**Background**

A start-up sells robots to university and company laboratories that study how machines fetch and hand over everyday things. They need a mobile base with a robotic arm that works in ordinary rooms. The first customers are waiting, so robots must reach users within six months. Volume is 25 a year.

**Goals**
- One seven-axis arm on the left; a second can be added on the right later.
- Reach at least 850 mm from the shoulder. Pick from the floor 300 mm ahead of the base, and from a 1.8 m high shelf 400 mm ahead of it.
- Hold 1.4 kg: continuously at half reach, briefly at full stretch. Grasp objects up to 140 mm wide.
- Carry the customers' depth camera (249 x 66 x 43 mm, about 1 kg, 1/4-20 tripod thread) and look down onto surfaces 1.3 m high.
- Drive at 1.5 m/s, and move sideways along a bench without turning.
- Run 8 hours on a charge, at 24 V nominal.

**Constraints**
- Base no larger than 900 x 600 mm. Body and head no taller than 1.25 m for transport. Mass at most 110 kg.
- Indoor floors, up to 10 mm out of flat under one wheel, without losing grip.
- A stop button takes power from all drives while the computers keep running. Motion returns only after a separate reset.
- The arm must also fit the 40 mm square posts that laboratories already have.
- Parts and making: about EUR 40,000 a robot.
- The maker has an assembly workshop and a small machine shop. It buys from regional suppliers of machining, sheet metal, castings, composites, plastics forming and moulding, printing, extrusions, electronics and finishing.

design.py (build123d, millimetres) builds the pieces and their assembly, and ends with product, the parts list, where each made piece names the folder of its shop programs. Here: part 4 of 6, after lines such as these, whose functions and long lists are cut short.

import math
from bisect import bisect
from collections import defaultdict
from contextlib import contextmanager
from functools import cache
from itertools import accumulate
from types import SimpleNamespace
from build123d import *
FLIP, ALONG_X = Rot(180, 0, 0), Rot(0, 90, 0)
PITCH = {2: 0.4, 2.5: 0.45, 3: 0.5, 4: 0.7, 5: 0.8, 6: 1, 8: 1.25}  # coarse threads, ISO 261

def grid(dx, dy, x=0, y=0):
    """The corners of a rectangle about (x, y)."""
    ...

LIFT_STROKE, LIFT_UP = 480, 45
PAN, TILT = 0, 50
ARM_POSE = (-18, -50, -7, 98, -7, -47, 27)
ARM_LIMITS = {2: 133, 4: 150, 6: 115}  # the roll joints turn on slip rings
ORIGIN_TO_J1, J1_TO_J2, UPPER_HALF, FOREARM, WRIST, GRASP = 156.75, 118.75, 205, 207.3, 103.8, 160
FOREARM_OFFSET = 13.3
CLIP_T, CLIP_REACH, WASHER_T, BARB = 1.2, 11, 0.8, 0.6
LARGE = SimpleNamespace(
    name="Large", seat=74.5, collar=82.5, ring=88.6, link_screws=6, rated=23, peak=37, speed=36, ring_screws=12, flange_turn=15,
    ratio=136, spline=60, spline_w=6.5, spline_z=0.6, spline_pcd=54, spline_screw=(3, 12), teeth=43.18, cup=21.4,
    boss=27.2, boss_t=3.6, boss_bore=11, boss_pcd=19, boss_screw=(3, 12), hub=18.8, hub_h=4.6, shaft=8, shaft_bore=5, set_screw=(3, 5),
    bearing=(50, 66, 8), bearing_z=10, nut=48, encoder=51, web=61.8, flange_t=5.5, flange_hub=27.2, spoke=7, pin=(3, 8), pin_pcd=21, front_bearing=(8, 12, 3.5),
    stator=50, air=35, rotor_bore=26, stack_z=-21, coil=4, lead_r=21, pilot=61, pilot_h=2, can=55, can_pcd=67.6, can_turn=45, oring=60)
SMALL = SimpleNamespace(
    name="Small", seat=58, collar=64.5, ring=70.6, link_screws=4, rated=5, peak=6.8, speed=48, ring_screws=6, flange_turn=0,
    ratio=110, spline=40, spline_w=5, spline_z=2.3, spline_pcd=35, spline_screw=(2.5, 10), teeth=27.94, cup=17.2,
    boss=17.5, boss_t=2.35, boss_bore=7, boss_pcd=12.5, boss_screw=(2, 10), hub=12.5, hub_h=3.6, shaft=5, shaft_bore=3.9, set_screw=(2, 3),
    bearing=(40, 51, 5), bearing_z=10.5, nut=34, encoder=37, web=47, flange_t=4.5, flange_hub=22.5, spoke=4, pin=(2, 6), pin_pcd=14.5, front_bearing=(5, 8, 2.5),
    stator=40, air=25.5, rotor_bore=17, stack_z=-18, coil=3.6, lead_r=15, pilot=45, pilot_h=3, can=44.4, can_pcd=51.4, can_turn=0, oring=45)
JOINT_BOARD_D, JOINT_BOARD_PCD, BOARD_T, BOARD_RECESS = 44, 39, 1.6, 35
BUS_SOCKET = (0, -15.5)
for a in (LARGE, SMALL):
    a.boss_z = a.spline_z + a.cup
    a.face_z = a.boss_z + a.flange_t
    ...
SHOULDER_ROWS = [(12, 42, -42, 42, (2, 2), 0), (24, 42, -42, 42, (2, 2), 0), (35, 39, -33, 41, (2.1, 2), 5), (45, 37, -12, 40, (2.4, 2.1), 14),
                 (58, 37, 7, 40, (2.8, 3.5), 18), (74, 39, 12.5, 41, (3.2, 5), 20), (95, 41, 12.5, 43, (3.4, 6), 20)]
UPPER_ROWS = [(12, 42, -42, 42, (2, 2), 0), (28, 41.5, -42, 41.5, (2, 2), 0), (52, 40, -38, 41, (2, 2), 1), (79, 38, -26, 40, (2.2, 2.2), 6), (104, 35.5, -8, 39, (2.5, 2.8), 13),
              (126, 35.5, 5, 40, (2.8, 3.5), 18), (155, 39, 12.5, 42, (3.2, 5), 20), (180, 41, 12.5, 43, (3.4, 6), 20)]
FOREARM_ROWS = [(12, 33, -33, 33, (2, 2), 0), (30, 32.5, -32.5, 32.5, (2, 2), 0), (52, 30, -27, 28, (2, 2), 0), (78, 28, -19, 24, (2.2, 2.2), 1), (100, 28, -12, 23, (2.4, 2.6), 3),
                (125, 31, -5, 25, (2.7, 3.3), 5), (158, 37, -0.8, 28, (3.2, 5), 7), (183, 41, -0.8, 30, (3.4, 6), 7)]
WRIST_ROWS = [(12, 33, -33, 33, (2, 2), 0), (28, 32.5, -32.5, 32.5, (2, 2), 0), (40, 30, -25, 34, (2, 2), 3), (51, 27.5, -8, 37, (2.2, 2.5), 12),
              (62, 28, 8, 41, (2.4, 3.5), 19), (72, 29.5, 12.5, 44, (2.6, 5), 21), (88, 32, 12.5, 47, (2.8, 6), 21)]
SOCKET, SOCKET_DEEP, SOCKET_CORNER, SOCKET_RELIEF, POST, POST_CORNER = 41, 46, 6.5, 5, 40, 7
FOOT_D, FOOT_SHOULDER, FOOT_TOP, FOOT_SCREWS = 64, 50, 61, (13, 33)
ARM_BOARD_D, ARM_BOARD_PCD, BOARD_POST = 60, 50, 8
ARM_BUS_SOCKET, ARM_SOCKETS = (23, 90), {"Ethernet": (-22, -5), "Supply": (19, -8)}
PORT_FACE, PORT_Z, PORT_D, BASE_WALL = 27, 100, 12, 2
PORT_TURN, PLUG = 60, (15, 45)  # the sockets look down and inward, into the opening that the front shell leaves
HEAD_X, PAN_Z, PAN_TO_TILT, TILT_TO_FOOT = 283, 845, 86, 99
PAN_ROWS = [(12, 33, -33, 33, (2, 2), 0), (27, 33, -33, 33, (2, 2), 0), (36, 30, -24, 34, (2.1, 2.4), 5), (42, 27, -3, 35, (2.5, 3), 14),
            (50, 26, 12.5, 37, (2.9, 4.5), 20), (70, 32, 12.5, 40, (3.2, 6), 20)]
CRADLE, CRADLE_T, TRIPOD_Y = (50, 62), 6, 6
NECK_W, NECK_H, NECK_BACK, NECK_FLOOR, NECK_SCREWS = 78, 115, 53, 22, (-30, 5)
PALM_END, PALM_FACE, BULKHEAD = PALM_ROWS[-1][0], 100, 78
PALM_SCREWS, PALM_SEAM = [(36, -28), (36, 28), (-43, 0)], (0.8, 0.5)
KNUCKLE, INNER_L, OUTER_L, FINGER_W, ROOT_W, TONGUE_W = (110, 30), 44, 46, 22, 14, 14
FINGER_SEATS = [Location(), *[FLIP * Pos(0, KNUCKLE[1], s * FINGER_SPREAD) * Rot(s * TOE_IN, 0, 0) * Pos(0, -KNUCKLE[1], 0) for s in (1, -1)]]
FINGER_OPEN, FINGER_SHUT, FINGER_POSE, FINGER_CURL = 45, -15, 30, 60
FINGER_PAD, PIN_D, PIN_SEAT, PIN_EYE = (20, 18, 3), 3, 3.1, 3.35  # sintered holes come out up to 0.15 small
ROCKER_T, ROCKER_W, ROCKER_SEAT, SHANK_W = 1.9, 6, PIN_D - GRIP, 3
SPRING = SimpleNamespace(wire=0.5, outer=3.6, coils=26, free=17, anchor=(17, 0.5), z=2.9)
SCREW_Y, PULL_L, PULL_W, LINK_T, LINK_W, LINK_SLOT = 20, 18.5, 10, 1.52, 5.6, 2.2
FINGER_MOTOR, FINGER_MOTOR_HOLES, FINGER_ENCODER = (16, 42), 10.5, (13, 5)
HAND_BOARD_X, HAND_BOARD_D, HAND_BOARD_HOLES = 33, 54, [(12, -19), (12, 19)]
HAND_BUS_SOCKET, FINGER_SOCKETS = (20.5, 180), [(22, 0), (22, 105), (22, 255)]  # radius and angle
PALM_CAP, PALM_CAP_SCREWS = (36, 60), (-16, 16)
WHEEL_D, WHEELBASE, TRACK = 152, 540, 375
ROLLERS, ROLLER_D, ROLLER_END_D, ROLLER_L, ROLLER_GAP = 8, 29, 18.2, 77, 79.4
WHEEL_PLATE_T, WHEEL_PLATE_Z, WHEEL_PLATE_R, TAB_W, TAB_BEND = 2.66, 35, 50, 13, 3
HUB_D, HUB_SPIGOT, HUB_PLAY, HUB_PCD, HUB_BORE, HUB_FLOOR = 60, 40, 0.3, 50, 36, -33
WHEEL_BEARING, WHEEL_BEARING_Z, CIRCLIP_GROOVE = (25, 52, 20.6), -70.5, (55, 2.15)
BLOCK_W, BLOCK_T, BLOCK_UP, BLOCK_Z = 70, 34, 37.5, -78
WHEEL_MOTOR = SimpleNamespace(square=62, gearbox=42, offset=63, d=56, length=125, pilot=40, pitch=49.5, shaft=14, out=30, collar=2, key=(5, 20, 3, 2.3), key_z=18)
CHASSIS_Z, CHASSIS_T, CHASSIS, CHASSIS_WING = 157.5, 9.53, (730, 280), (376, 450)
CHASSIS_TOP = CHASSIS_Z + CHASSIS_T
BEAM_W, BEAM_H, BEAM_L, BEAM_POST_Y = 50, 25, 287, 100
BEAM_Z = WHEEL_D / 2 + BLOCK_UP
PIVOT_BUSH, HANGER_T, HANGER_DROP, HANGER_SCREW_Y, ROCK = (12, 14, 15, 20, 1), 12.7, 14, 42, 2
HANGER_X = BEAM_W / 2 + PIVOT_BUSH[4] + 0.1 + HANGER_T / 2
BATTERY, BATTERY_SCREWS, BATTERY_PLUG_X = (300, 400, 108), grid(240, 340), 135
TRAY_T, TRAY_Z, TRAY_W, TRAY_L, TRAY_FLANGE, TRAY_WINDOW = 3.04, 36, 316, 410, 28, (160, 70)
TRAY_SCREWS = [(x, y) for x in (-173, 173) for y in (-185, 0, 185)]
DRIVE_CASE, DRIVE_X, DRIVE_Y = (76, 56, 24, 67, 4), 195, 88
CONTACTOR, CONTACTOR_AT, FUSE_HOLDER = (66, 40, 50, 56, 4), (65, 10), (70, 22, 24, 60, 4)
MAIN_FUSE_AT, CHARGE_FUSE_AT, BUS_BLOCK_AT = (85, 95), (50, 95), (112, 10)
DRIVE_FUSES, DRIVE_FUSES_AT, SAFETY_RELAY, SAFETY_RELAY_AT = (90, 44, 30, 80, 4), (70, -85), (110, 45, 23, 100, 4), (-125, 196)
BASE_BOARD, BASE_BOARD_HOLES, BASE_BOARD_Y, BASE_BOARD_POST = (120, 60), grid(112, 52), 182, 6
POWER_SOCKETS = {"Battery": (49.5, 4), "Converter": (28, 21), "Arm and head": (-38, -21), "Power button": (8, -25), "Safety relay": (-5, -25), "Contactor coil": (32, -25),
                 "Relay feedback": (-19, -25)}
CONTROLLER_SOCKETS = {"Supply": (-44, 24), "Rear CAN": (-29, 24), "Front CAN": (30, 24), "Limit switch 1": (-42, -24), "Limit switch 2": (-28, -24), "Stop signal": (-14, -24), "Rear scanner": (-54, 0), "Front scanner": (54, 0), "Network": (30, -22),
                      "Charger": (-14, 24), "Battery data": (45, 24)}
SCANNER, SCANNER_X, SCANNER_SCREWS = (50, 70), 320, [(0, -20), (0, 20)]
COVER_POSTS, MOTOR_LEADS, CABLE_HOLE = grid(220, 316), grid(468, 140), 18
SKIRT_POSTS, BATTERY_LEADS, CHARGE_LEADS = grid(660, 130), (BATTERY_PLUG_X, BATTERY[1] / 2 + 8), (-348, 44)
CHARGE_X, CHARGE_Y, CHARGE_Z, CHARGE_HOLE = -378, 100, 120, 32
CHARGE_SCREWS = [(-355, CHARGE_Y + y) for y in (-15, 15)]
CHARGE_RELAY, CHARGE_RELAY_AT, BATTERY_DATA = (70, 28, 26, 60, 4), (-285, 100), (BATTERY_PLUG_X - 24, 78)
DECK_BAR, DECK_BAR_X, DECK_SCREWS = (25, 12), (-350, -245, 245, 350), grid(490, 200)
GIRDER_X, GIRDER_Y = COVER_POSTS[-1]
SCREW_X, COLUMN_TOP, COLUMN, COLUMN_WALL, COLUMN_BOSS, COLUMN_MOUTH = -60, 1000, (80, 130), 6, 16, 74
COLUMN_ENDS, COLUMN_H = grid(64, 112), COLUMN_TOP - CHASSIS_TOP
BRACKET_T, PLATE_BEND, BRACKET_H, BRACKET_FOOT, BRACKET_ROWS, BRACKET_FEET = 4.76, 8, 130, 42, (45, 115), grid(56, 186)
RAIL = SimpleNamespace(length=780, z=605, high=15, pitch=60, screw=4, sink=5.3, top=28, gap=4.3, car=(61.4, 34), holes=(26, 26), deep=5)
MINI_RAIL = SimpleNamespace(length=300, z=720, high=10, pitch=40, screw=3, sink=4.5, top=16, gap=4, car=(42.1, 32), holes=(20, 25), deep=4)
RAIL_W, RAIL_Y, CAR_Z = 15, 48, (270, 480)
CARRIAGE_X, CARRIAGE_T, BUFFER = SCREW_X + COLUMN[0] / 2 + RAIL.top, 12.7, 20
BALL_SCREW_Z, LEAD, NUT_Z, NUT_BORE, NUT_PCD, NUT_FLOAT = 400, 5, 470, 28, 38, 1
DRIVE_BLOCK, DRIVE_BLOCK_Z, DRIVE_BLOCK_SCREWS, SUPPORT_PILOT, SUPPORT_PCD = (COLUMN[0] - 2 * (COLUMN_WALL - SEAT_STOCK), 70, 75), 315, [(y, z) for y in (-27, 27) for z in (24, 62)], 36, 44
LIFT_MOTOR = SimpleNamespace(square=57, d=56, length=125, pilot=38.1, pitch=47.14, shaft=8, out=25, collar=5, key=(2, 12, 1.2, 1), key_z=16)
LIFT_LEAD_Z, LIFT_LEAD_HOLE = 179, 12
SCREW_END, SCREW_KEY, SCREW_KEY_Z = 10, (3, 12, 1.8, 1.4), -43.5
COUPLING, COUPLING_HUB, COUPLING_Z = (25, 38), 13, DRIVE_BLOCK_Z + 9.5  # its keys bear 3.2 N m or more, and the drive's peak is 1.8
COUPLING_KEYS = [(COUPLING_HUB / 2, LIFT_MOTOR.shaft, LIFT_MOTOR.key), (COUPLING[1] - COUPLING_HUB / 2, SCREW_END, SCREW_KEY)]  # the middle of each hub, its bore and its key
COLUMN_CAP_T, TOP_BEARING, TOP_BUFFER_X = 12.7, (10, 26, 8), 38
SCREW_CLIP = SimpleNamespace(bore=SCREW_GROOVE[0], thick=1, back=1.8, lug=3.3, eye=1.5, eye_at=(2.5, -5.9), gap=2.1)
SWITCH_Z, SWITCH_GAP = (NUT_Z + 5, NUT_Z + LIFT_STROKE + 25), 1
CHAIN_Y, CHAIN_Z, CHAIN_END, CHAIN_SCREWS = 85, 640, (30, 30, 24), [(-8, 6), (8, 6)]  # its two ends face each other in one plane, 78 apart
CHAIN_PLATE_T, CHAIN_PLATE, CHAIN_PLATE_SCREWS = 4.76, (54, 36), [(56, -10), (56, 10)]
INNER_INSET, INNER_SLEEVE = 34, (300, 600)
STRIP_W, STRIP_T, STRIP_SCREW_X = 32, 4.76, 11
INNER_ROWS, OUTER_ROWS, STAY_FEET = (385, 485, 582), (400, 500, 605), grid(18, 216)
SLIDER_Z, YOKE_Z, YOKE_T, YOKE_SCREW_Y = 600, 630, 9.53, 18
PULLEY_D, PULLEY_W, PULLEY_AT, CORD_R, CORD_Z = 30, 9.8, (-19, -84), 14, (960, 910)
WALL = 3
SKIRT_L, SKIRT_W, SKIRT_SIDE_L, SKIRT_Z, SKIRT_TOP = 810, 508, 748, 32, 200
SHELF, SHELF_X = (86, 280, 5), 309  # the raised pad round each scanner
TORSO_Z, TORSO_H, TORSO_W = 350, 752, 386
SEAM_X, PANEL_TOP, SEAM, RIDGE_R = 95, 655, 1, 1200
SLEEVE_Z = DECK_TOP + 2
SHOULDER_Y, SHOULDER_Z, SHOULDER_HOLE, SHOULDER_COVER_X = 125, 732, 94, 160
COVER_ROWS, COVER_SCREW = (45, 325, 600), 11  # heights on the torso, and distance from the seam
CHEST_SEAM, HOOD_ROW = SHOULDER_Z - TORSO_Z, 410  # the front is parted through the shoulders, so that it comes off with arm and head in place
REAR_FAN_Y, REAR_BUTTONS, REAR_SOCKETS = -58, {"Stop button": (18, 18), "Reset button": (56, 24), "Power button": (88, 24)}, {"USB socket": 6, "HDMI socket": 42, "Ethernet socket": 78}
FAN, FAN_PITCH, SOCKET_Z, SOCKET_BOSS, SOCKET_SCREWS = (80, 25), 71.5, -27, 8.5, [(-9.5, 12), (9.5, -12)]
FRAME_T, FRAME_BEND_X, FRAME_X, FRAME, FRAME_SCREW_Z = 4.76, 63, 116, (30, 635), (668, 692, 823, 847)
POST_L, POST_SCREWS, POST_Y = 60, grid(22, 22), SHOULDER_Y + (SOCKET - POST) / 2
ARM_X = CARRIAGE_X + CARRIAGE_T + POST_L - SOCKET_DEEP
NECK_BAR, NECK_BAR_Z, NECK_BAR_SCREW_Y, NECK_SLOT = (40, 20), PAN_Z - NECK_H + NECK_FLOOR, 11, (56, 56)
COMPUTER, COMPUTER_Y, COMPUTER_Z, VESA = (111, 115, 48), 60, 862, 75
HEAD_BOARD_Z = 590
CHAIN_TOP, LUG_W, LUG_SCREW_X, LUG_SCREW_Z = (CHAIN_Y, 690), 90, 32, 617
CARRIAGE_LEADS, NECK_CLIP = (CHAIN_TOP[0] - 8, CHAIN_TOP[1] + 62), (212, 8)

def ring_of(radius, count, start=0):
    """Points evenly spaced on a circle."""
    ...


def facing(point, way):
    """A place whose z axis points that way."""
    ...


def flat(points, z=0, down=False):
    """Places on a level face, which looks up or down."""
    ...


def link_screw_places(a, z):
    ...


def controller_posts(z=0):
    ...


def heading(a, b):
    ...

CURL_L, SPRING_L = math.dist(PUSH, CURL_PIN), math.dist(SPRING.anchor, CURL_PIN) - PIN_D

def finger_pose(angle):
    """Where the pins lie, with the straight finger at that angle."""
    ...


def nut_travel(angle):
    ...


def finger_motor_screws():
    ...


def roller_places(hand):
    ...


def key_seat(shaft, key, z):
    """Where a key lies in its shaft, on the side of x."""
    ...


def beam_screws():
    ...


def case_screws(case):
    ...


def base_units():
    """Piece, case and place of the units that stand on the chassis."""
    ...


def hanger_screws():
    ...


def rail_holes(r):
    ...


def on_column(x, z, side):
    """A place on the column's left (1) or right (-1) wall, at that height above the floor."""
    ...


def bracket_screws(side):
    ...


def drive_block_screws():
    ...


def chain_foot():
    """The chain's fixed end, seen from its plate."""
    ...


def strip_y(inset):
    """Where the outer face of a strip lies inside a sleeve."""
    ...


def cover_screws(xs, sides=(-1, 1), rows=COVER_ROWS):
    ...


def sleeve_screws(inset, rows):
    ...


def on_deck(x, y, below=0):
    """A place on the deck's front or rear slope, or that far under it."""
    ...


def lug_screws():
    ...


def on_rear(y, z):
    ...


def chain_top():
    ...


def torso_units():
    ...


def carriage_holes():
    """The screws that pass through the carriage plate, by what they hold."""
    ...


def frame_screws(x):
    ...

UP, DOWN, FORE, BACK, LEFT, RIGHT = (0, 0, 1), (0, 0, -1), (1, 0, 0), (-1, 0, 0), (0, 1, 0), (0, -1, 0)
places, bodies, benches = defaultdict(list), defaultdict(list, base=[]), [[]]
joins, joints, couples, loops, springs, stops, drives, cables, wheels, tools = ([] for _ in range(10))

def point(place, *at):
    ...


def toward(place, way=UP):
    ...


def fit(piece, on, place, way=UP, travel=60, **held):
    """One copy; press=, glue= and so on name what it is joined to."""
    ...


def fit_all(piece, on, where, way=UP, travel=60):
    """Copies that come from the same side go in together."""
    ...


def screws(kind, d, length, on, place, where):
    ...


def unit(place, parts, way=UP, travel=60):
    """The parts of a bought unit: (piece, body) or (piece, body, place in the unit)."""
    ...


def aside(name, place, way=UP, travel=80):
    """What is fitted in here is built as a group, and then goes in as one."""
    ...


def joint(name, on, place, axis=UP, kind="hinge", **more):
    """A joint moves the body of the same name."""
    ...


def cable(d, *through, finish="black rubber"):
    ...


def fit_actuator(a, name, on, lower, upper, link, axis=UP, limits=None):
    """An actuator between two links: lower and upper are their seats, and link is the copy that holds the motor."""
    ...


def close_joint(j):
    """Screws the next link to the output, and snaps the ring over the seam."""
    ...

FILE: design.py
def fit_finger(k, seat, frame, board):
    """Gear motor, nut, rocker, links, spring and both segments."""
    nut, spindle, rocker, inner, outer, pull, curl = (f"finger {k}{part}" for part in ("", " screw", " rocker", " inner", " outer", " pull link", " curl link"))
    p, at = finger_pose(FINGER_POSE), lambda xy, angle=0, z=0: seat * Pos(*xy, z) * Rot(0, 0, angle)
    drive = seat * facing((BULKHEAD, SCREW_Y, 0), FORE)
    motor, lead = unit(seat * Pos(BULKHEAD, SCREW_Y, 0) * ALONG_X, [("Finger motor", "hand"), ("Finger screw", spindle)], DOWN, 30)
    screws("Sunk", 2, 6, "hand", seat, finger_motor_screws())
    first, second, bar = at(KNUCKLE, FINGER_POSE), at(p.middle, FINGER_POSE), at(p.nut, heading(p.nut, p.lever))
    coil = at(p.anchor, heading(p.anchor, p.curl), SPRING.z) * Pos(PIN_D / 2, 0, 0) * ALONG_X
    pin = lambda length, on, xy, into, turn=Location(): fit(f"Knurled pin {PIN_D}x{length}", on, at(xy) * turn * Pos(0, 0, -length / 2), travel=length + 2, press=into)
    with aside(f"finger {k}", seat, FORE, 40):
        plate = fit("Rocker plate", rocker, first * Pos(0, 0, -ROCKER_W / 2))
        push = fit(f"Dowel {PIN_D}x{ROCKER_W}", rocker, at(p.push, z=-ROCKER_W / 2), travel=8, press=plate)
        fit("Curl link", curl, at(p.push, heading(p.push, p.curl), -LINK_T / 2), travel=8)
        fit("Rocker plate", rocker, first * Pos(0, 0, ROCKER_W / 2 - ROCKER_T), travel=8, press=push)
        tip = fit("Outer finger", outer, second, FORE, 20)
        fit("Finger pad", outer, second * Pos(OUTER_L - 13, -5.5, 0) * Rot(90, 0, 0), travel=10, glue=tip)
        pin(TONGUE_W, outer, p.curl, tip, FLIP)
        root = fit("Inner finger", inner, first, RIGHT, 35)
        for xy in (p.middle, p.anchor):
            pin(FINGER_W, inner, xy, root)
        spring = fit("Finger spring", inner, coil, LEFT, 15)
        fit("Finger pad", inner, first * Pos(INNER_L / 2, -6.5, 0) * Rot(90, 0, 0), travel=10, glue=root)
        lever = fit(f"Dowel {PIN_D}x{PULL_W}", pull, at(p.lever, z=-PULL_W / 2), travel=20)
        fit("Pull link", pull, bar * Pos(0, 0, -PULL_W / 2), DOWN, 10, press=lever)
        slider = fit("Finger nut", nut, at(p.nut), travel=20)
        fit("Pull link", pull, bar * Pos(0, 0, PULL_W / 2 - ROCKER_T), travel=10, press=lever)
    pin(FINGER_W, "hand", KNUCKLE, frame, FLIP if k == 3 else Location())
    travel = [nut_travel(angle) for angle in (FINGER_SHUT, FINGER_OPEN)]
    joint(nut, "hand", at(p.nut), FORE, "slide", range=travel, after={outer: 0})
    joint(spindle, "hand", drive)
    for name, on, xy in ((rocker, "hand", KNUCKLE), (inner, "hand", KNUCKLE), (pull, nut, p.nut), (curl, rocker, p.push)):
        joint(name, on, at(xy))
    joint(outer, inner, at(p.middle), range=[-FINGER_CURL, 0], after={nut: nut_travel(0)})
    loops.extend({"between": pair, "at": point(at(xy)), "axis": toward(seat)} for pair, xy in (([pull, rocker], p.lever), ([curl, outer], p.curl)))
    springs.append({"copy": spring, "from": [inner, point(coil)], "to": [outer, point(coil, 0, 0, SPRING_L)]})
    couples.append({"follows": spindle, "drive": nut, "ratio": round(-360 / PITCH[4], 3), "between": [lead, slider]})
    stops.extend({"joint": nut, "at": end, "between": [slider, other]} for end, other in zip(travel, (frame, "Palm cap-1")))
    stops.extend({"joint": outer, "at": end, "between": [tip, root]} for end in (-FINGER_CURL, 0))
    drives.append({"joint": nut, "by": [motor, lead], "rated": 160, "peak": 200, "speed": 7, "brake": False})  # 21 N at the tip; the screw locks itself, and holds the grip without current
    radius, angle = FINGER_SOCKETS[k - 1]
    rim, edge = board * Rot(0, 0, angle), HAND_BOARD_D / 2 + 2
    tail = seat * Pos(BULKHEAD - FINGER_MOTOR[1] + FINGER_ENCODER[1] / 2, SCREW_Y, 0)
    tail *= Rot(heading((0, 0), point(tail.inverse() * rim, edge, 0, 0)[1:]), 0, 0)
    for y, finish in ((-0.7, "red plastic"), (0.7, "black plastic")):
        cable(1.2, ("hand", tail, (0, FINGER_ENCODER[0] / 2, -y), LEFT), ("hand", rim, (edge + 1.5, y, -0.5), UP), ("hand", rim, (radius, y, BOARD_T + 1.5), BACK), finish=finish)


def fit_hand(place):
    with aside("fingers", place, FORE, 80):
        frame = fit("Palm frame", "hand", place)
        cap, board = place * Location(Plane.YZ.offset(PALM_FACE)), place * Pos(HAND_BOARD_X + BOARD_T, 0, 0) * Location(Plane.YZ) * FLIP
        for k, seat in enumerate(FINGER_SEATS, 1):
            fit_finger(k, place * seat, frame, board)
        fit("Palm cap", "hand", cap, travel=100)
        screws("Tapping", 2.2, 9.5, "hand", cap, flat([(0, y) for y in PALM_CAP_SCREWS], 2.5))
        fit("Hand board", "hand", board, travel=10)
        screws("Tapping", 2.2, 6.5, "hand", board, flat(HAND_BOARD_HOLES, BOARD_T))
    screws("Tapping", 2.9, 13, "hand", place, [facing((PALM_FACE, y, z), FORE) for y, z in PALM_SCREWS])
    tools.append({"on": frame, "at": point(place, GRASP, 0, 0), "payload_kg": 1.4})
    return board


def fit_controller(under):
    """Arm and head each have one of these boards as the master of their bus."""
    board = under * Pos(0, 0, BOARD_POST)
    fit_all(f"Standoff M3x{BOARD_POST}", "lift", [under * p for p in controller_posts()], travel=20)
    fit("Arm controller board", "lift", board, travel=10)
    screws("Cap", 3, 6, "lift", board, controller_posts(BOARD_T))
    return board


def fit_arm(origin):
    """The arm is built from its base outward, and goes on its post as one."""
    q, base = ARM_POSE, origin * ALONG_X
    outward, inward = Rot(90, 0, 0), Rot(0, 180, 0) * Rot(-90, 0, 0)  # a link with its roll joint first, or last
    shoulder = origin * Pos(ORIGIN_TO_J1, 0, 0) * Rot(q[0], 0, 0)
    j3 = shoulder * Pos(J1_TO_J2, 0, 0) * Rot(0, q[1], 0) * Pos(UPPER_HALF, 0, 0)
    upper = j3 * Rot(q[2], 0, 0)
    j5 = upper * Pos(UPPER_HALF, 0, 0) * Rot(0, q[3], 0) * Pos(FOREARM, FOREARM_OFFSET, 0)
    wrist = j5 * Rot(q[4], 0, 0)
    j7 = wrist * Pos(WRIST, 0, 0) * Rot(0, q[5], 0) * Pos(WRIST, 0, 0)
    hand = j7 * Rot(q[6], 0, 0)
    links = [("Shoulder link", "shoulder roll", shoulder * outward, Pos(J1_TO_J2, 0, 0)), ("Upper arm half", "shoulder bend", j3 * inward, Pos(UPPER_HALF, 0, 0)),
             ("Upper arm half", "arm roll", upper * outward, Pos(UPPER_HALF, 0, 0)), ("Forearm", "elbow", j5 * inward, Pos(FOREARM, 0, -FOREARM_OFFSET)),
             ("Wrist link", "forearm roll", wrist * outward, Pos(WRIST, 0, 0)), ("Wrist link", "wrist bend", j7 * inward, Pos(WRIST, 0, 0)), ("Palm", "hand", hand, Location())]
    with aside("arm", origin, FORE, 220):
        fit("Arm foot", "lift", base)
        controller = fit_controller(base * Pos(0, 0, FOOT_SHOULDER + 4))
        with aside("arm base", base, travel=40):
            link = fit("Arm base", "lift", base * Rot(0, 0, PORT_TURN))
            ports = [base * Rot(0, 0, PORT_TURN) * facing((x, -PORT_FACE, PORT_Z), RIGHT) for x in (-11, 11)]
            for piece, port in zip(("Arm data socket", "Arm socket"), ports):
                fit(piece, "lift", port, travel=25)
            fit_all("Arm socket nut", "lift", [p * Pos(0, 0, -3) * FLIP for p in ports], travel=10)
        screws("Sunk", 3, 8, "lift", base, link_screw_places(LARGE, FOOT_SHOULDER + 6.5))
        on, lower, chain = "lift", base * Pos(0, 0, ORIGIN_TO_J1) * FLIP, []
        for k, (piece, name, place, cup) in enumerate(links, 1):
            near, far = (place * ALONG_X, place * cup) if k % 2 else (place * cup, place * ALONG_X)
            limits = [s * ARM_LIMITS[k] - q[k - 1] for s in (-1, 1)] if k in ARM_LIMITS else None
            chain.append(fit_actuator(LARGE if k <= 4 else SMALL, name, on, lower, near, link, UP, limits))
            link = fit(piece, name, place, FORE if k % 2 else UP, 45)
            close_joint(chain[-1])
            on, lower = name, far
        hand_board = fit_hand(hand)
    screws("Cap", 8, 25, "lift", base, [facing((0, FOOT_D / 2 - 3.5, z), LEFT) for z in FOOT_SCREWS])
    for piece, port in zip(("Arm data plug", "Arm plug"), ports):
        fit(piece, "lift", port, travel=12)
    return SimpleNamespace(base=base, controller=controller, ports=ports, chain=chain, links=links, hand_board=hand_board)


def fit_head(neck):
    turn = neck * Rot(0, 0, PAN)
    post, camera = turn * Rot(0, -90, 0) * Rot(-90, 0, 0), turn * Pos(0, 0, PAN_TO_TILT) * Rot(0, TILT, 0) * Pos(0, 0, TILT_TO_FOOT)
    cradle = camera * ALONG_X * Rot(90, 0, 0)
    with aside("head", neck, FORE, 90):
        pan = fit_actuator(SMALL, "head pan", "lift", neck * FLIP, post * ALONG_X, fit("Neck", "lift", neck), UP, [-90 - PAN, 90 - PAN])
        link = fit("Pan link", "head pan", post, FORE, 45)
        close_joint(pan)
        tilt = fit_actuator(SMALL, "head tilt", "head pan", post * Pos(PAN_TO_TILT, 0, 0), cradle * Pos(TILT_TO_FOOT, 0, 0), link, DOWN, [-90 - TILT, 90 - TILT])
        with aside("camera", cradle, travel=45):
            fit("Tilt link", "head tilt", cradle)
            unit(camera, [("Depth camera", "head tilt"), ("Camera window", "head tilt")], travel=20)
            fit("Tripod screw", "head tilt", cradle * facing((CRADLE_T, 0, -TRIPOD_Y), FORE), travel=15)
        close_joint(tilt)
    for place in flat([(x, 0) for x in NECK_SCREWS[::-1]], 7 - NECK_H, down=True):
        fit("Cap screw M6x30", "lift", neck * place, [(0, 0, 45), (220, 0, 0)])
    return SimpleNamespace(neck=neck, camera=camera, post=post, pan=pan, tilt=tilt)


def fit_motor(m, piece, key, on, turning, place, travel):
    """A motor with the key in its shaft."""
    with aside(f"{turning} motor", place, DOWN, travel):
        names = unit(place, [(piece, on), (f"{piece} shaft", turning)])
        fit(key, turning, place * key_seat(m.shaft, m.key, m.key_z), travel=10)
    return names


def fit_wheel(name, on, x, side):
    """A wheel with its bearing block and gear motor; the wheels on a diagonal have the same hand. The plates are tightened on the hub last."""
    hand, m = side if x > 0 else -side, WHEEL_MOTOR
    w, block = Pos(x, side * TRACK / 2, WHEEL_D / 2) * Rot(0, 0, 90 - 90 * side) * Rot(-90, 0, 0), Pos(x, side * (TRACK / 2 + BLOCK_Z), WHEEL_D / 2) * Rot(0, 0, 90 + 90 * side) * Rot(90, 0, 0)
    with aside(f"{name} drive", Location(), DOWN, 120):
        housing = fit("Wheel block", on, block)
        inner, outer = unit(w * Pos(0, 0, WHEEL_BEARING_Z), [("Wheel bearing inner ring", name), ("Wheel bearing outer ring", on)], travel=35)
        fit("Bore circlip", on, w * Pos(0, 0, WHEEL_BEARING_Z + WHEEL_BEARING[2]), travel=10)
        with aside(name, w, travel=40):
            hub = fit("Wheel hub", name, w)
            for face in (w, w * FLIP):
                fit("Right-hand wheel plate" if hand > 0 else "Left-hand wheel plate", name, face * Pos(0, 0, WHEEL_PLATE_Z))
                screws("Button", 4, 10, name, face, flat(ring_of(HUB_PCD / 2, 4, 45), WHEEL_PLATE_Z + WHEEL_PLATE_T))
            tyres = []
            for k, place in enumerate(roller_places(hand), 1):
                r, roller = w * place, f"{name} roller {k}"
                with aside(roller, r, FORE, 45):
                    core = fit("Roller core", roller, r)
                    tyres.append(fit("Roller tyre", roller, r, overmould=core))
                    for end in (r, r * FLIP):
                        fit("Roller bush", roller, end * Pos(0, 0, ROLLER_L / 2), travel=12, press=core)
                    fit("Roller axle", name, r, travel=85)
                fit_all("Axle screw", name, [end * Pos(0, 0, ROLLER_GAP / 2 + WHEEL_PLATE_T) for end in (r, r * FLIP)], travel=14)
                joint(roller, name, r)
        fit("Shaft circlip", name, w * Pos(0, 0, WHEEL_BEARING_Z), DOWN, 10)
        motor, shaft = fit_motor(m, "Wheel motor", "Key", on, name, w * Pos(0, 0, BLOCK_Z), 40)
        screws("Cap", 5, 50, on, block, flat(grid(m.pitch, m.pitch), -m.gearbox, down=True))
    joins.extend([[inner, hub, "press"], [outer, housing, "press"]])
    joint(name, on, w, (0, 0, side))
    drives.append({"joint": name, "by": [motor, shaft], "rated": 5, "peak": 14, "speed": 1500, "brake": True})
    wheels.append([name, *tyres])


def fit_wheels(end, on, x):
    for side, word in ((1, "left"), (-1, "right")):
        fit_wheel(f"{end} {word} wheel", on, x, side)
    screws("Cap", 6, 35, on, Pos(x, 0, BEAM_Z), flat(beam_screws(), BEAM_H))


def fit_chassis():
    here, top, posts = Location(), Pos(0, 0, CHASSIS_TOP), [(0, -BEAM_POST_Y), (0, BEAM_POST_Y)]
    plate = fit("Chassis plate", "base", Pos(0, 0, CHASSIS_Z))
    for place in flat([*MOTOR_LEADS, BATTERY_LEADS, CHARGE_LEADS], CHASSIS_Z, down=True):
        fit("Chassis grommet", "base", place, travel=15, snap=plate)
    for s in (1, -1):
        place = top * Pos(s * SCANNER_X, 0, 0) * Rot(0, 0, 90 - 90 * s)
        fit("Laser scanner", "base", place)
        screws("Cap", 3, 14, "base", place, flat(SCANNER_SCREWS, -CHASSIS_T, down=True))
    with aside("charging socket", here, DOWN):
        fit("Charge bracket", "base", Pos(CHARGE_X, CHARGE_Y, CHASSIS_Z))
        fit_panel_fitting("Charging socket", "base", facing((CHARGE_X, CHARGE_Y, CHARGE_Z), BACK), TRAY_T)
    screws("Button", 5, 12, "base", here, flat(CHARGE_SCREWS, CHASSIS_Z - TRAY_T, down=True))
    front, pivot = Pos(WHEELBASE / 2, 0, 0), Pos(-WHEELBASE / 2, 0, BEAM_Z + BEAM_H / 2)
    with aside("front axle", here, DOWN):
        fit("Axle beam", "base", front * Pos(0, 0, BEAM_Z))
        fit_wheels("front", "base", WHEELBASE / 2)
        fit_all("Axle spacer", "base", [front * p for p in flat(posts, BEAM_Z + BEAM_H)], travel=30)
    screws("Cap", 8, 45, "base", front, flat(posts, CHASSIS_TOP))
    with aside("rear axle", here, DOWN):
        beam = fit("Axle beam", "rear axle", Pos(-WHEELBASE / 2, 0, BEAM_Z))
        buffers = fit_all("Axle buffer", "rear axle", [pivot * p for p in flat(posts, BEAM_H / 2)], travel=30)
        for way in (FORE, BACK):
            fit("Pivot bush", "rear axle", pivot * facing(Vector(way) * BEAM_W / 2, way), travel=20, press=beam)
        hangers = [fit("Axle hanger", "base", pivot * Location(Plane.YZ.offset(s * HANGER_X)), (0, 0, s), 20) for s in (-1, 1)]
        fit("Dowel 12x80", "base", pivot * ALONG_X * Pos(0, 0, -40), travel=90, press=hangers)
        screws("Set", 5, 8, "base", pivot, [facing((s * HANGER_X, 0, -HANGER_DROP), DOWN) for s in (-1, 1)])
        fit_wheels("rear", "rear axle", -WHEELBASE / 2)
    screws("Cap", 6, 20, "base", top, flat(hanger_screws()))
    joint("rear axle", "base", pivot, FORE, range=[-ROCK, ROCK], holds_by="load")  # it swings freely, and the floor under its wheels sets it
    stops.extend({"joint": "rear axle", "at": s * ROCK, "between": [buffer, plate]} for s, buffer in zip((-1, 1), buffers))
    for piece, case, place in base_units():
        fit(piece, "base", place)
        screws("Cap", 4, 10, "base", place, case_screws(case))
    for s, piece in ((1, "Power board"), (-1, "Base controller board")):
        under = top * Pos(0, s * BASE_BOARD_Y, 0)
        fit_all(f"Standoff M3x{BASE_BOARD_POST}", "base", [under * p for p in flat(BASE_BOARD_HOLES)], travel=20)
        fit(piece, "base", under * Pos(0, 0, BASE_BOARD_POST))
        screws("Cap", 3, 5, "base", under, flat(BASE_BOARD_HOLES, BASE_BOARD_POST + BOARD_T))


def fit_panel_fitting(piece, on, place, thickness):
    fit(piece, on, place, travel=45)
    fit("Panel nut", on, place * Pos(0, 0, -thickness) * FLIP, travel=45)


def fit_battery():
    tray = Pos(0, 0, TRAY_Z)
    fit("Battery tray", "base", tray, LEFT, 480)
    screws("Button", 6, 12, "base", Location(), flat(TRAY_SCREWS, CHASSIS_Z - TRAY_T, down=True))
    fit("Battery", "base", tray * Pos(0, 0, TRAY_T), LEFT, 440)
    screws("Button", 6, 12, "base", tray, flat(BATTERY_SCREWS, down=True))


def rail_place(y, z, way):
    return Location(Plane((SCREW_X + way * COLUMN[0] / 2, y, z), x_dir=UP, z_dir=(way, 0, 0)))


def fit_column():
    """The column with rails, ball screw and motor."""
    foot, axis = Pos(SCREW_X, 0, CHASSIS_TOP), lambda z: Pos(SCREW_X, 0, z)
    block, nut_at, cap = axis(DRIVE_BLOCK_Z), axis(NUT_Z + LIFT_UP), axis(COLUMN_TOP)
    support = block * Pos(0, 0, DRIVE_BLOCK[2])
    with aside("column", foot):
        column = fit("Column", "base", foot)
        fit("Column grommet", "base", facing((SCREW_X - COLUMN[0] / 2, 0, LIFT_LEAD_Z), BACK), travel=15, snap=column)
        with aside("lift drive", block, FORE, 100):
            spindle, nut = unit(axis(BALL_SCREW_Z), [("Ball screw", "lift screw"), ("Ball nut", "lift", Pos(0, 0, NUT_Z + LIFT_UP - BALL_SCREW_Z))])
            carrier = fit("Nut block", "lift", nut_at, travel=COLUMN_TOP - NUT_Z)
            screws("Cap", 5, 20, "lift", nut_at, flat(ring_of(NUT_PCD / 2, 4, 45), -10, down=True))
            unit(support, [("Screw support housing", "base"), ("Screw support inner ring", "lift screw")], DOWN, 70)
            fit("Lock nut", "lift screw", axis(BALL_SCREW_Z - 28), DOWN, 35)
            fit("Key 3x12", "lift screw", axis(BALL_SCREW_Z) * key_seat(SCREW_END, SCREW_KEY, SCREW_KEY_Z), travel=10)
            fit("Drive block", "base", block, DOWN, 60)
            screws("Cap", 4, 16, "base", support, flat(ring_of(SUPPORT_PCD / 2, 4, 45), 10))
            fit("Coupling", "lift screw", axis(COUPLING_Z), DOWN, 60)
            motor, shaft = fit_motor(LIFT_MOTOR, "Lift motor", "Key 2x12", "base", "lift screw", block, 35)
            screws("Cap", 5, 16, "base", block, flat(grid(LIFT_MOTOR.pitch, LIFT_MOTOR.pitch), -6, down=True))
            screws("Set", 4, 6, "lift screw", axis(COUPLING_Z), [key_seat(bore, key, z) * Pos(0, 0, key[0] + 6) for z, bore, key in COUPLING_KEYS])
        screws("Cap", 6, 16, "base", foot, drive_block_screws())
        for r, piece, y, way, on, cars in [*[(RAIL, "Lift", s * RAIL_Y, 1, "lift", [z + LIFT_UP for z in CAR_Z]) for s in (-1, 1)], (MINI_RAIL, "Sleeve", 0, -1, "sleeve", [SLIDER_Z + LIFT_UP / 2])]:
            rail = rail_place(y, r.z, way)
            fit(f"{piece} rail", "base", rail, travel=30)
            screws("Cap", r.screw, 20 if r is RAIL else 12, "base", rail, flat([(x, 0) for x in rail_holes(r)], r.high - r.sink))
            for z in cars:
                fit(f"{piece} rail carriage", on, rail_place(y, z, way), FORE, r.z + r.length / 2 + 40 - z)
        with aside("column cap", cap, travel=40):
            fit("Column cap", "base", cap)
            buffer = fit("Lift buffer", "base", cap * Pos(TOP_BUFFER_X, 0, 0) * FLIP, travel=25)
        screws("Cap", 8, 25, "base", cap, flat(COLUMN_ENDS, COLUMN_CAP_T))
        inner, _ = unit(cap, [("Top bearing inner ring", "lift screw"), ("Top bearing outer ring", "base")], travel=20)
        fit("Screw circlip", "lift screw", cap * Pos(0, 0, TOP_BEARING[2] + SCREW_CLIP.thick), travel=10)
        fit_all("Limit switch", "base", [foot * on_column(SCREW_X, z, -1) for z in SWITCH_Z], travel=45)
        fit("Shoulder screw 6x16", "base", foot * on_column(PULLEY_AT[0] - CORD_R, CORD_Z[0], -1), travel=15)
        back = Location(Plane((SCREW_X - COLUMN[0] / 2, 0, CHAIN_Z), x_dir=LEFT, z_dir=BACK))
        fit("Chain plate", "base", back, travel=20)
        screws("Sunk", 4, 12, "base", back, flat(CHAIN_PLATE_SCREWS, CHAIN_PLATE_T))
        fit_chain_end("base", back * chain_foot())
    screws("Cap", 8, 25, "base", foot, flat(COLUMN_ENDS, -CHASSIS_T, down=True))
    for side in (1, -1):
        fit("Column bracket", "base", foot * Rot(0, 0, 90 * side) * Pos(COLUMN[1] / 2, 0, 0), [(45, 0, 0), (0, 0, 850)])
        screws("Cap", 6, 16, "base", foot, [p * Pos(0, 0, BRACKET_T) for p in bracket_screws(side)])
    screws("Cap", 6, 14, "base", foot, flat(BRACKET_FEET, BRACKET_T))
    joins.append([inner, spindle, "press"])
    joint("lift", "base", nut_at, kind="slide", range=[-LIFT_UP, LIFT_STROKE - LIFT_UP])
    joint("lift screw", "base", nut_at)
    couples.append({"follows": "lift screw", "drive": "lift", "ratio": -360 / LEAD, "between": [spindle, nut], "unit": True})
    drives.append({"joint": "lift", "by": [motor, shaft], "rated": 700, "peak": 2000, "speed": 50, "brake": True})
    stops.append({"joint": "lift", "at": LIFT_STROKE - LIFT_UP, "between": [carrier, buffer]})


def fit_chain_end(on, place):
    fit("Cable chain end", on, place, travel=30)
    screws("Cap", 4, 10, on, place, flat(CHAIN_SCREWS, 3))


def fit_deck_frame():
    here = Location()
    for turn in (90, -90):
        fit("Sleeve stay", "base", Rot(0, 0, turn) * Pos(strip_y(INNER_INSET), 0, CHASSIS_TOP))
    screws("Cap", 5, 14, "base", here, flat(STAY_FEET, CHASSIS_TOP + STRIP_T))
    fit_all("Standoff M6x35", "base", flat(SKIRT_POSTS, CHASSIS_TOP), travel=20)
    fit_all("Deck post", "base", flat(COVER_POSTS, CHASSIS_TOP), travel=20)
    fit("Deck underside", "base", here, travel=850)
    fit_all("Deck girder", "base", flat([(0, -GIRDER_Y), (0, GIRDER_Y)]), travel=100)
    screws("Cap", 6, 60, "base", here, flat(COVER_POSTS, CHASSIS_Z, down=True))


def fit_skirts():
    here = Location()
    for side, way, turn in (("Left", LEFT, 0), ("Right", RIGHT, 180)):
        with aside(f"{side.lower()} skirt", here, way, 280):
            skirt = fit(f"{side} skirt half", "base", here)
            fit("Skirt panel", "base", Rot(0, 0, turn), LEFT, 40, glue=skirt)
    screws("Button", 6, 12, "base", here, flat(SKIRT_POSTS, SKIRT_TOP + SHELF[2]))


def fit_deck():
    here = Location()
    fit_all("Deck bar", "base", [on_deck(x, 0, WALL) for x in DECK_BAR_X], travel=20)
    screws("Sunk", 4, 20, "base", here, [on_deck(x, y, WALL) for x in DECK_BAR_X for y in (-GIRDER_Y, GIRDER_Y)])
    for piece, way in (("Left deck half", LEFT), ("Right deck half", RIGHT)):
        fit(piece, "base", here, way, 280)
    screws("Sunk", 4, 12, "base", here, [on_deck(x, y) for x, y in DECK_SCREWS])


def fit_carriage(plate):
    """The carriage plate with what stands on it."""
    at, back = carriage_holes(), lambda points: flat(points, down=True)
    lower = fit("Lift buffer", "base", Pos(CARRIAGE_X + CARRIAGE_T / 2, 0, CHASSIS_TOP), travel=25)
    with aside("carriage", plate, [(0, 0, 25), (0, 820, 0)]):
        spine = fit("Carriage plate", "lift", plate)
        fit("Carriage grommet", "lift", plate * Pos(*CARRIAGE_LEADS) * FLIP, travel=20, snap=spine)
        fit_all("Arm post", "lift", [plate * Pos(s * POST_Y, SHOULDER_Z, CARRIAGE_T) * Rot(0, 0, -90 * s) for s in (-1, 1)], travel=20)
        fit("Neck bar", "lift", Pos(CARRIAGE_X + CARRIAGE_T, 0, NECK_BAR_Z + LIFT_UP), FORE, 20)
        screws("Cap", 6, 25, "lift", plate, back(at.posts + at.neck))
        clip = Pos(*NECK_CLIP, NECK_BAR_Z + NECK_BAR[1] + LIFT_UP) * Rot(0, 0, -90)
        fit("Cable clip", "lift", clip, travel=10)
        screws("Button", 4, 10, "lift", clip, [Pos(CLIP_REACH, 0, 2 * CLIP_T)])
        fit_all("Computer", "lift", [plate * Pos(s * COMPUTER_Y, COMPUTER_Z, CARRIAGE_T) for s in (-1, 1)], travel=20)
        screws("Cap", 4, 20, "lift", plate, back(at.computers))
        for piece, case, place in torso_units():
            fit(piece, "lift", plate * place, travel=40)
            screws("Cap", 4, 10, "lift", plate * place, case_screws(case))
        controller = fit_controller(plate * Pos(0, HEAD_BOARD_Z, CARRIAGE_T))
        fit_chain_end("lift", plate * chain_top())
        fit("Shoulder screw 6x16", "lift", plate * Pos(PULLEY_AT[1] + PULLEY_W / 2, CORD_Z[1], 0) * FLIP, travel=15)
    fit_all("Washer screw M4x18", "lift", [plate * p for p in flat(at.cars, CARRIAGE_T)], travel=20)
    screws("Cap", 6, 25, "lift", plate, flat(at.nut, CARRIAGE_T))
    stops.append({"joint": "lift", "at": -LIFT_UP, "between": [spine, lower]})
    return controller


def fit_sleeves():
    risen, halves = Pos(0, 0, LIFT_UP / 2), (Location(), Rot(0, 0, 180))
    yoke, slider = risen * Pos(0, 0, YOKE_Z), rail_place(0, SLIDER_Z + LIFT_UP / 2, -1) * Pos(0, 0, MINI_RAIL.top)
    axle = yoke * facing((*PULLEY_AT, 0), LEFT)
    for half in halves:
        fit("Inner sleeve half", "base", half, FORE, 200)
        screws("Button", 4, 8, "base", half, sleeve_screws(INNER_INSET, INNER_ROWS))
    fit_deck()
    with aside("yoke", yoke, BACK, 160):
        frame = fit("Sleeve yoke", "sleeve", yoke)
        fit("Yoke plate", "sleeve", slider, DOWN, 10)
        screws("Cap", 5, 16, "sleeve", slider, flat([(YOKE_Z - SLIDER_Z, s * YOKE_SCREW_Y) for s in (-1, 1)], down=True))
        fit("Pulley", "pulley", axle * Pos(0, 0, 5), travel=15)
        fit("Shoulder screw 6x10", "sleeve", axle, travel=25)
    screws("Cap", 3, 8, "sleeve", slider, flat(grid(*MINI_RAIL.holes), STRIP_T))
    for half in halves:
        strip = half * yoke * Pos(0, -strip_y(0), 0) * Rot(90, 0, 0)
        fit("Sleeve strip", "sleeve", strip, travel=20)
        screws("Sunk", 4, 12, "sleeve", strip, flat([(s * STRIP_SCREW_X, 0) for s in (-1, 1)]))
    for half in halves:
        shell = fit("Outer sleeve half", "sleeve", risen * half * Pos(0, 0, SLEEVE_Z), FORE, 230)
        screws("Button", 4, 8, "sleeve", risen * half, sleeve_screws(0, OUTER_ROWS))
    joint("sleeve", "base", slider, FORE, "slide", range=[-LIFT_UP / 2, (LIFT_STROKE - LIFT_UP) / 2])
    joint("pulley", "sleeve", axle)
    couples.append({"follows": "sleeve", "drive": "lift", "ratio": 0.5, "cable": True})


def fit_torso():
    risen = Pos(0, 0, LIFT_UP)
    torso, sides = risen * Pos(0, 0, TORSO_Z), (Location(), Rot(0, 0, 180))
    for side, s in zip(sides, (1, -1)):
        fit("Side frame", "lift", torso * side, LEFT, 20)
        screws("Sunk", 6, 16, "lift", torso * side, frame_screws(s * (CARRIAGE_X + CARRIAGE_T / 2)))
    with aside("top cap", torso):
        cap = fit("Top cap", "lift", torso)
        for side in sides:
            with aside(f"lug {len(places['Cap lug']) + 1}", torso, DOWN, 40):
                lug = fit("Cap lug", "lift", torso * side, glue=cap)
                joins.extend([insert, lug, "press"] for insert in fit_all("Insert M4x6", "lift", [torso * side * p for p in lug_screws()], travel=10))
    for side in sides:
        screws("Sunk", 4, 10, "lift", torso * side, [p * Pos(0, 0, FRAME_T) for p in lug_screws()])
    fit("Shoulder cover", "lift", torso, RIGHT, 5)
    screws("Cap", 8, 25, "lift", risen, [facing((ARM_X + z, -POST_Y - POST / 2 - 8, SHOULDER_Z), RIGHT) for z in FOOT_SCREWS])
    with aside("rear shell", torso, BACK, 160):
        shell = fit("Rear shell", "lift", torso)
        fit("Rear panel", "lift", torso, FORE, 30, glue=shell)
        fan = torso * on_rear(REAR_FAN_Y, 0)
        fit("Fan", "lift", fan * Pos(0, 0, -WALL) * FLIP, travel=30)
        screws("Button", 4, 12, "lift", fan, flat(grid(FAN_PITCH, FAN_PITCH)))
        for piece, at in REAR_BUTTONS.items():
            fit_panel_fitting(piece, "lift", torso * on_rear(*at), WALL)
        for piece, y in REAR_SOCKETS.items():
            fit(piece, "lift", torso * on_rear(y, SOCKET_Z), travel=40)
            screws("Tapping", 2.9, 9.5, "lift", torso * on_rear(y, SOCKET_Z), flat(SOCKET_SCREWS, 2))
    screws("Button", 4, 8, "lift", torso, cover_screws([-SEAM_X - COVER_SCREW]))
    head = fit_head(risen * Pos(HEAD_X, 0, PAN_Z))
    arm = fit_arm(risen * Pos(ARM_X, SHOULDER_Y, SHOULDER_Z))
    fit("Hood shell", "lift", torso, UP, 400)
    fit("Front shell", "lift", torso, [(0, 0, -60), (220, 0, 0)])
    screws("Button", 4, 8, "lift", torso, cover_screws([SEAM_X + COVER_SCREW], rows=(*COVER_ROWS, HOOD_ROW)))
    for side in sides:
        fit("Side panel", "lift", torso * side, LEFT, 20)
        screws("Button", 4, 8, "lift", torso * side, cover_screws([s * (SEAM_X - COVER_SCREW) for s in (-1, 1)], [1]))
    return head, arm


def flat_cable(on, place, rows, length, roll_board, bend_board):
    """Through a link, from the board at its roll joint to the one at its bend joint."""
    start, end = (point(place.inverse() * board, *BUS_SOCKET, BOARD_T + 1) for board in (roll_board, bend_board))
    middle = [(x, 0, (z0 + z1) / 2 + 3) for x, _, z0, z1, *_ in rows if start[0] + 25 < x < length - 50]
    cable(0.3, *[(on, place, p, FORE) for p in (start, *middle, (length - 36, 0, end[2]), end)], finish="white plastic")

def run_arm_cables(head, arm):
    shapes = [(SHOULDER_ROWS, J1_TO_J2), (UPPER_ROWS, UPPER_HALF), (UPPER_ROWS, UPPER_HALF), (FOREARM_ROWS, FOREARM), (WRIST_ROWS, WRIST), (WRIST_ROWS, WRIST)]
    for k, ((_, on, place, _), (rows, length)) in enumerate(zip(arm.links, shapes)):
        flat_cable(on, place, rows, length, *(arm.chain[k].sensor, arm.chain[k + 1].driver)[::-1 if k % 2 else 1])
    flat_cable("head pan", head.post, PAN_ROWS, PAN_TO_TILT, head.pan.sensor, head.tilt.driver)
    bus, plug = (*BUS_SOCKET, BOARD_T + 1), lambda board, radius, angle: (board * Rot(0, 0, angle), (radius, 0, BOARD_T + 1))
    cable(0.3, ("lift", *plug(arm.controller, *ARM_BUS_SOCKET), UP), ("lift", arm.chain[0].driver, bus, DOWN), finish="white plastic")
    cable(0.3, ("hand", arm.chain[-1].sensor, bus, UP), ("hand", *plug(arm.hand_board, *HAND_BUS_SOCKET), DOWN), finish="white plastic")
    for port, at in zip(arm.ports, ARM_SOCKETS.values()):
        cable(3, ("lift", port, (0, 0, -10), DOWN), ("lift", arm.controller, (*at, 20), DOWN), ("lift", arm.controller, (*at, BOARD_T + 6), DOWN))


def through_chain(dx, dy):
    """The points of a cable that rises behind the column and follows the chain, that far from its middle."""
    middle, back = 3 + CHAIN_END[2] / 2, SCREW_X - COLUMN[0] / 2
    low, high, loop = (back + middle + dx, CHAIN_Y + dy), (CARRIAGE_X - middle - dx, CHAIN_Y + dy), 350 + LIFT_UP / 2
    behind = [("base", (back - 10.5, 52 + 2 * dy + dx, z), UP) for z in (CHASSIS_TOP + 90, CHAIN_Z + 50)] + [("base", (back - 1, low[1] - 5, CHAIN_Z + 95 - dx), (1, 1, 0)), ("base", (*low, CHAIN_Z + 15), DOWN)]
    inside = [("base", (*low, CHAIN_Z - 15), DOWN), ("sleeve", (*low, loop), DOWN), ("sleeve", (*high, loop), UP), *[("lift", (*high, CHAIN_TOP[1] + LIFT_UP + z), UP) for z in (-15, 15)]]
    return [(on, Location(), at, way) for on, at, way in behind + inside]


def on_chassis(*points):
    """Points are x, y, height above the chassis, and direction."""
    return [("base", Pos(0, 0, CHASSIS_TOP), p[:3], p[3]) for p in points]


def base_socket(name, way):
    x, y = POWER_SOCKETS.get(name) or CONTROLLER_SOCKETS[name]
    return x, y + (BASE_BOARD_Y if name in POWER_SOCKETS else -BASE_BOARD_Y), BASE_BOARD_POST + BOARD_T + 5, way


def behind_panel(y, z, deep, way=UP):
    return "lift", Pos(0, 0, TORSO_Z + LIFT_UP) * on_rear(y, z), (0, 0, -deep), way


def to_rear_panel(button, k):
    """From the chain's upper end to a button."""
    return [*[("lift", Pos(0, 0, LIFT_UP), (x, y, z + 6 * k), BACK) for x, y, z in ((-40, 104, 765), (-120, 100, 800))], behind_panel(*REAR_BUTTONS[button], 40)]


def run_base_cables():
    def run(d, *points, finish="black rubber"):
        cable(d, *on_chassis(*points), finish=finish)

    side, (x, y), plug = DRIVE_X - DRIVE_CASE[1] / 2, BATTERY_LEADS, TRAY_Z + TRAY_T + 88 - CHASSIS_TOP
    main, charge, block, half, red = MAIN_FUSE_AT[0], CHARGE_FUSE_AT[0], BUS_BLOCK_AT[0], FUSE_HOLDER[1] / 2, "red rubber"
    run(6, (x - 3.5, y, plug, UP), (x - 3.5, y, 0, UP), (131, 188, 20, RIGHT), (130, 140, 20, RIGHT), (main + 3, 110, 19.5, BACK), finish=red)
    run(6, (x + 3.5, y, plug, UP), (x + 3.5, y, 0, UP), (139, 186, 20, RIGHT), (136, 70, 20, RIGHT), (block + 3, 26, 19.5, BACK))
    run(6, (main - half, 78, 12, BACK), (66, 62, 12, RIGHT), (56, 50, 14, RIGHT), (54, 33.5, 14, RIGHT), finish=red)  # main fuse to contactor, and on to the bus block
    run(6, (CONTACTOR_AT[0] + CONTACTOR[1] / 2, -4, 10, FORE), (block - half, -4, 10, FORE), finish=red)
    run(5, (main - half, 84, 10, BACK), (67, 100, 10, LEFT), (68, 135, 12, LEFT), (80, 170, 14, (-1, 2, 0)), base_socket("Battery", BACK), finish=red)
    run(5, (block + half, 20, 10, FORE), (131, 50, 10, LEFT), (128, 165, 12, LEFT), (95, 192, 14, BACK), base_socket("Battery", BACK))
    run(5, (main - half, 80, 19.5, BACK), (charge + 3, 80, 19.5, BACK), finish=red)
    run(3, (BATTERY_DATA[0], y, TRAY_Z + TRAY_T + BATTERY_DATA[1] - CHASSIS_TOP, UP), (x, y + 5, -20, UP), (x, y + 5, 2, UP), (152, 196, 24, RIGHT), (160, 150, 26, RIGHT), (160, -95, 26, RIGHT),
        (120, -132, 17, BACK), (70, -148, 24, BACK), base_socket("Battery data", (-1, -1, -1)), finish="violet rubber")
    run(3, base_socket("Contactor coil", RIGHT), (30, 45, 10, RIGHT), (45, 25, 10, FORE))
    run(7, base_socket("Converter", LEFT), (70, 218, 18, FORE), (150, 170, 20, RIGHT), (150, 45, 12, RIGHT), (side, 15, 12, FORE))
    x, y = CHARGE_LEADS
    from_socket = lambda dx, dy: [(CHARGE_X + 40, CHARGE_Y + dy, CHARGE_Z - CHASSIS_TOP + dx, FORE), (dy - 322, 76, dx - 45, RIGHT), (x + dx, y + dy, -15, UP), (x + dx, y + dy, 0, UP)]
    on_relay = lambda s, dy: (CHARGE_RELAY_AT[0] + s * CHARGE_RELAY[1] / 2, CHARGE_RELAY_AT[1] + dy, 10, FORE)
    run(5, *from_socket(0, 3), (-349, 75, 20, LEFT), (-325, 100, 12, FORE), on_relay(-1, 0), finish=red)
    run(5, on_relay(1, 18), (-200, 139, 12, FORE), (-40, 139, 8, FORE), (18, 142, 10, FORE), (30, 125, 12, RIGHT), (charge - half, 112, 12, FORE), finish=red)
    run(5, *from_socket(0, -3), (-325, 45, 18, FORE), (-275, 54, 14, FORE), (-245, 110, 18, (1, 2, 0)), (-200, 133, 12, FORE), (-40, 133, 8, FORE), (60, 139, 10, FORE), (102, 118, 10, RIGHT), (block - 5, 35.5, 10, RIGHT))
    run(3, *from_socket(-5, 0), (-357, 80, 14, LEFT), (-330, 116, 10, FORE), on_relay(-1, 16), finish="white rubber")  # the charger's own voltage closes the relay
    run(3, *from_socket(5, 0), (-328, 36, 12, FORE), (-280, 30, 12, FORE), (-254, -30, 14, RIGHT), (-254, -105, 14, RIGHT), (-215, -134, 20, FORE), (-150, -134, 26, FORE), (-45, -146, 27, FORE),
        base_socket("Charger", (1, -1, -1)), finish="white rubber")
    for s, end in ((-1, "Rear"), (1, "Front")):
        run(4, (s * (SCANNER_X - SCANNER[0] / 2), -15, 14, (-s, 0, 0)), (s * 240, -44, 16, (-s, 0, 0)), (s * 160, -44, 16, (-s, 0, 0)), (s * 135, -120, 22, RIGHT), (s * 135, -166, 18, RIGHT), base_socket(f"{end} scanner", (-s, 0, 0)))
        run(3, base_socket(f"{end} CAN", LEFT), (s * 60, -140, 8, (s, 0, 0)), (s * 130, -135, 8, (s, 0, 0)), (s * side, -DRIVE_Y - 18, 8, (s, 0, 0)), finish="violet rubber")
    run(3, (side, 18 - DRIVE_Y, 8, BACK), (side - 16, -40, 8, LEFT), (side - 16, 40, 8, LEFT), (side, DRIVE_Y - 18, 8, FORE), finish="violet rubber")
    for y in (-DRIVE_Y, 0):  # CAN goes on from drive to drive
        run(3, (-side, y + 18, 8, FORE), (14 - side, y + DRIVE_Y / 2, 8, LEFT), (-side, y + DRIVE_Y - 18, 8, BACK), finish="violet rubber")
    x, y = DRIVE_FUSES_AT[0] + DRIVE_FUSES[1] / 2, DRIVE_FUSES_AT[1]
    for d, finish in ((-4, red), (4, "black rubber")):
        run(6, (block + d, -15.5, 10, RIGHT), (block + d, -32, 10, RIGHT), (x, y + 27 - d, 10, BACK), finish=finish)
    run(7, (x, y, 10, FORE), (side, -DRIVE_Y, 10, FORE))  # each drive has a lead of 2 x 2.5 mm2 from a fuse of its own
    run(7, (x, y + 10, 10, FORE), (141, -30, 4, LEFT), (141, 50, 4, LEFT), (side, DRIVE_Y, 10, FORE))
    for k, end in enumerate([[], [(-138, -60, 12, LEFT)], [(-128, -70, 22, LEFT), (-130, 40, 22, LEFT)]]):
        z = 4 + 8 * k
        run(7, (x, y - 25 + 6 * k, z, FORE), (116, -116, z, RIGHT), (75, -142, z, BACK), (-80, -141, z, BACK), *end, (-side, (k - 1) * DRIVE_Y - 8, 12, BACK))
    run(4, (side, -15, 18, BACK), (138, -60, 24, RIGHT), (100, -135, 27, BACK), (-10, -136, 27, BACK), base_socket("Supply", RIGHT))
    relay = lambda x: (SAFETY_RELAY_AT[0] + x, SAFETY_RELAY_AT[1] - SAFETY_RELAY[1] / 2 + 8, 18, RIGHT)
    run(4, relay(42), (-82, 168, 20, RIGHT), (-62, 152, 24, FORE), (-25, 148, 24, FORE), base_socket("Safety relay", (1, 1, -1)))
    run(3, relay(36), (-75, 152, 18, FORE), (-40, 150, 19, FORE), base_socket("Relay feedback", (1, 1, -1)))  # the reset loop: the guided contacts of the arm's relays, then the contactor's mirror contact
    run(3, base_socket("Relay feedback", (1, -1, 0)), (10, 147, 3, FORE), (26, 110, 4, RIGHT), (28, 40, 5, RIGHT), (45, 18, 6, FORE))
    run(3, relay(-35), (-150, 110, 26, RIGHT), (-140, 0, 28, RIGHT), (-130, -85, 27, RIGHT), (-95, -126, 28, (1, -1, 0)), (-60, -160, 28, FORE), base_socket("Stop signal", (1, -1, -1)))
    cable(5, *on_chassis(relay(-15), (-134, 120, 16, RIGHT), (-113, 80, 14, (1, -1, 0)), (-110, 57, 45, UP)), *through_chain(-3, 3), *to_rear_panel("Stop button", 0))  # both channels and the reset
    cable(3.5, *on_chassis(base_socket("Power button", RIGHT), (-30, 130, 16, BACK), (-104, 112, 18, (-1, -1, 0))), *through_chain(0, 8.5), *to_rear_panel("Power button", 1))
    run(5, (SCREW_X - 14, 0, DRIVE_BLOCK_Z - LIFT_MOTOR.length - CHASSIS_TOP, DOWN), (SCREW_X - 30, 0, LIFT_LEAD_Z - CHASSIS_TOP, BACK), (-side, 0, LIFT_LEAD_Z - CHASSIS_TOP, BACK), finish="orange rubber")
    inner, outer, tail = (WHEELBASE / 2 - WHEEL_MOTOR.offset, WHEELBASE / 2 + WHEEL_MOTOR.offset - WHEEL_MOTOR.d / 2, 42)
    for x, y in MOTOR_LEADS:  # each lead rises on the side where its motor ends
        s, t, on = math.copysign(1, x), math.copysign(1, y), "base" if x > 0 else "rear axle"
        start = [((s * inner, t * tail, (WHEEL_D + WHEEL_MOTOR.d) / 2), UP)] if s == t else [((s * outer, t * tail, WHEEL_D / 2), (-s, 0, 0)), ((s * 239, t * 60, 104), UP)]
        cable(5, *[(on, Location(), *p) for p in start], ("base", Location(), (x, y, CHASSIS_Z - 4), UP),
              ("base", Location(), (x + 2 * s, y, CHASSIS_TOP + 3), UP), ("base", Location(), (s * (side + DRIVE_CASE[1] - 8), y, CHASSIS_TOP + 19.5), (-s, 0, 0)), finish="orange rubber")
    for k, z in enumerate(SWITCH_Z):
        x, h = SCREW_X - 14 - 5 * k, z - CHASSIS_TOP
        run(3, (SCREW_X, -COLUMN[1] / 2 - 12, h, RIGHT), (x, -88, h - 25, DOWN), (x, -88, 60, DOWN), (x + 10, -125, 20, RIGHT), (-52 + 30 * k, -175, 23, RIGHT), base_socket(f"Limit switch {k + 1}", (0, -1, -1)))
    cable(20, *through_chain(0, 0)[4:-1], finish="black plastic")
    x, y, z = PULLEY_AT[0], PULLEY_AT[1] + 5, YOKE_Z + LIFT_UP / 2
    cable(2, ("base", Location(), (x - CORD_R, y, CORD_Z[0] - 3), DOWN), *[("sleeve", Location(), (x + dx, y, z + dz), way) for dx, dz, way in ((-CORD_R, 0, DOWN), (0, -CORD_R, FORE), (CORD_R, 0, UP))],
          ("lift", Location(), (x + CORD_R, y, CORD_Z[1] + LIFT_UP - 3), UP), finish="stainless steel")
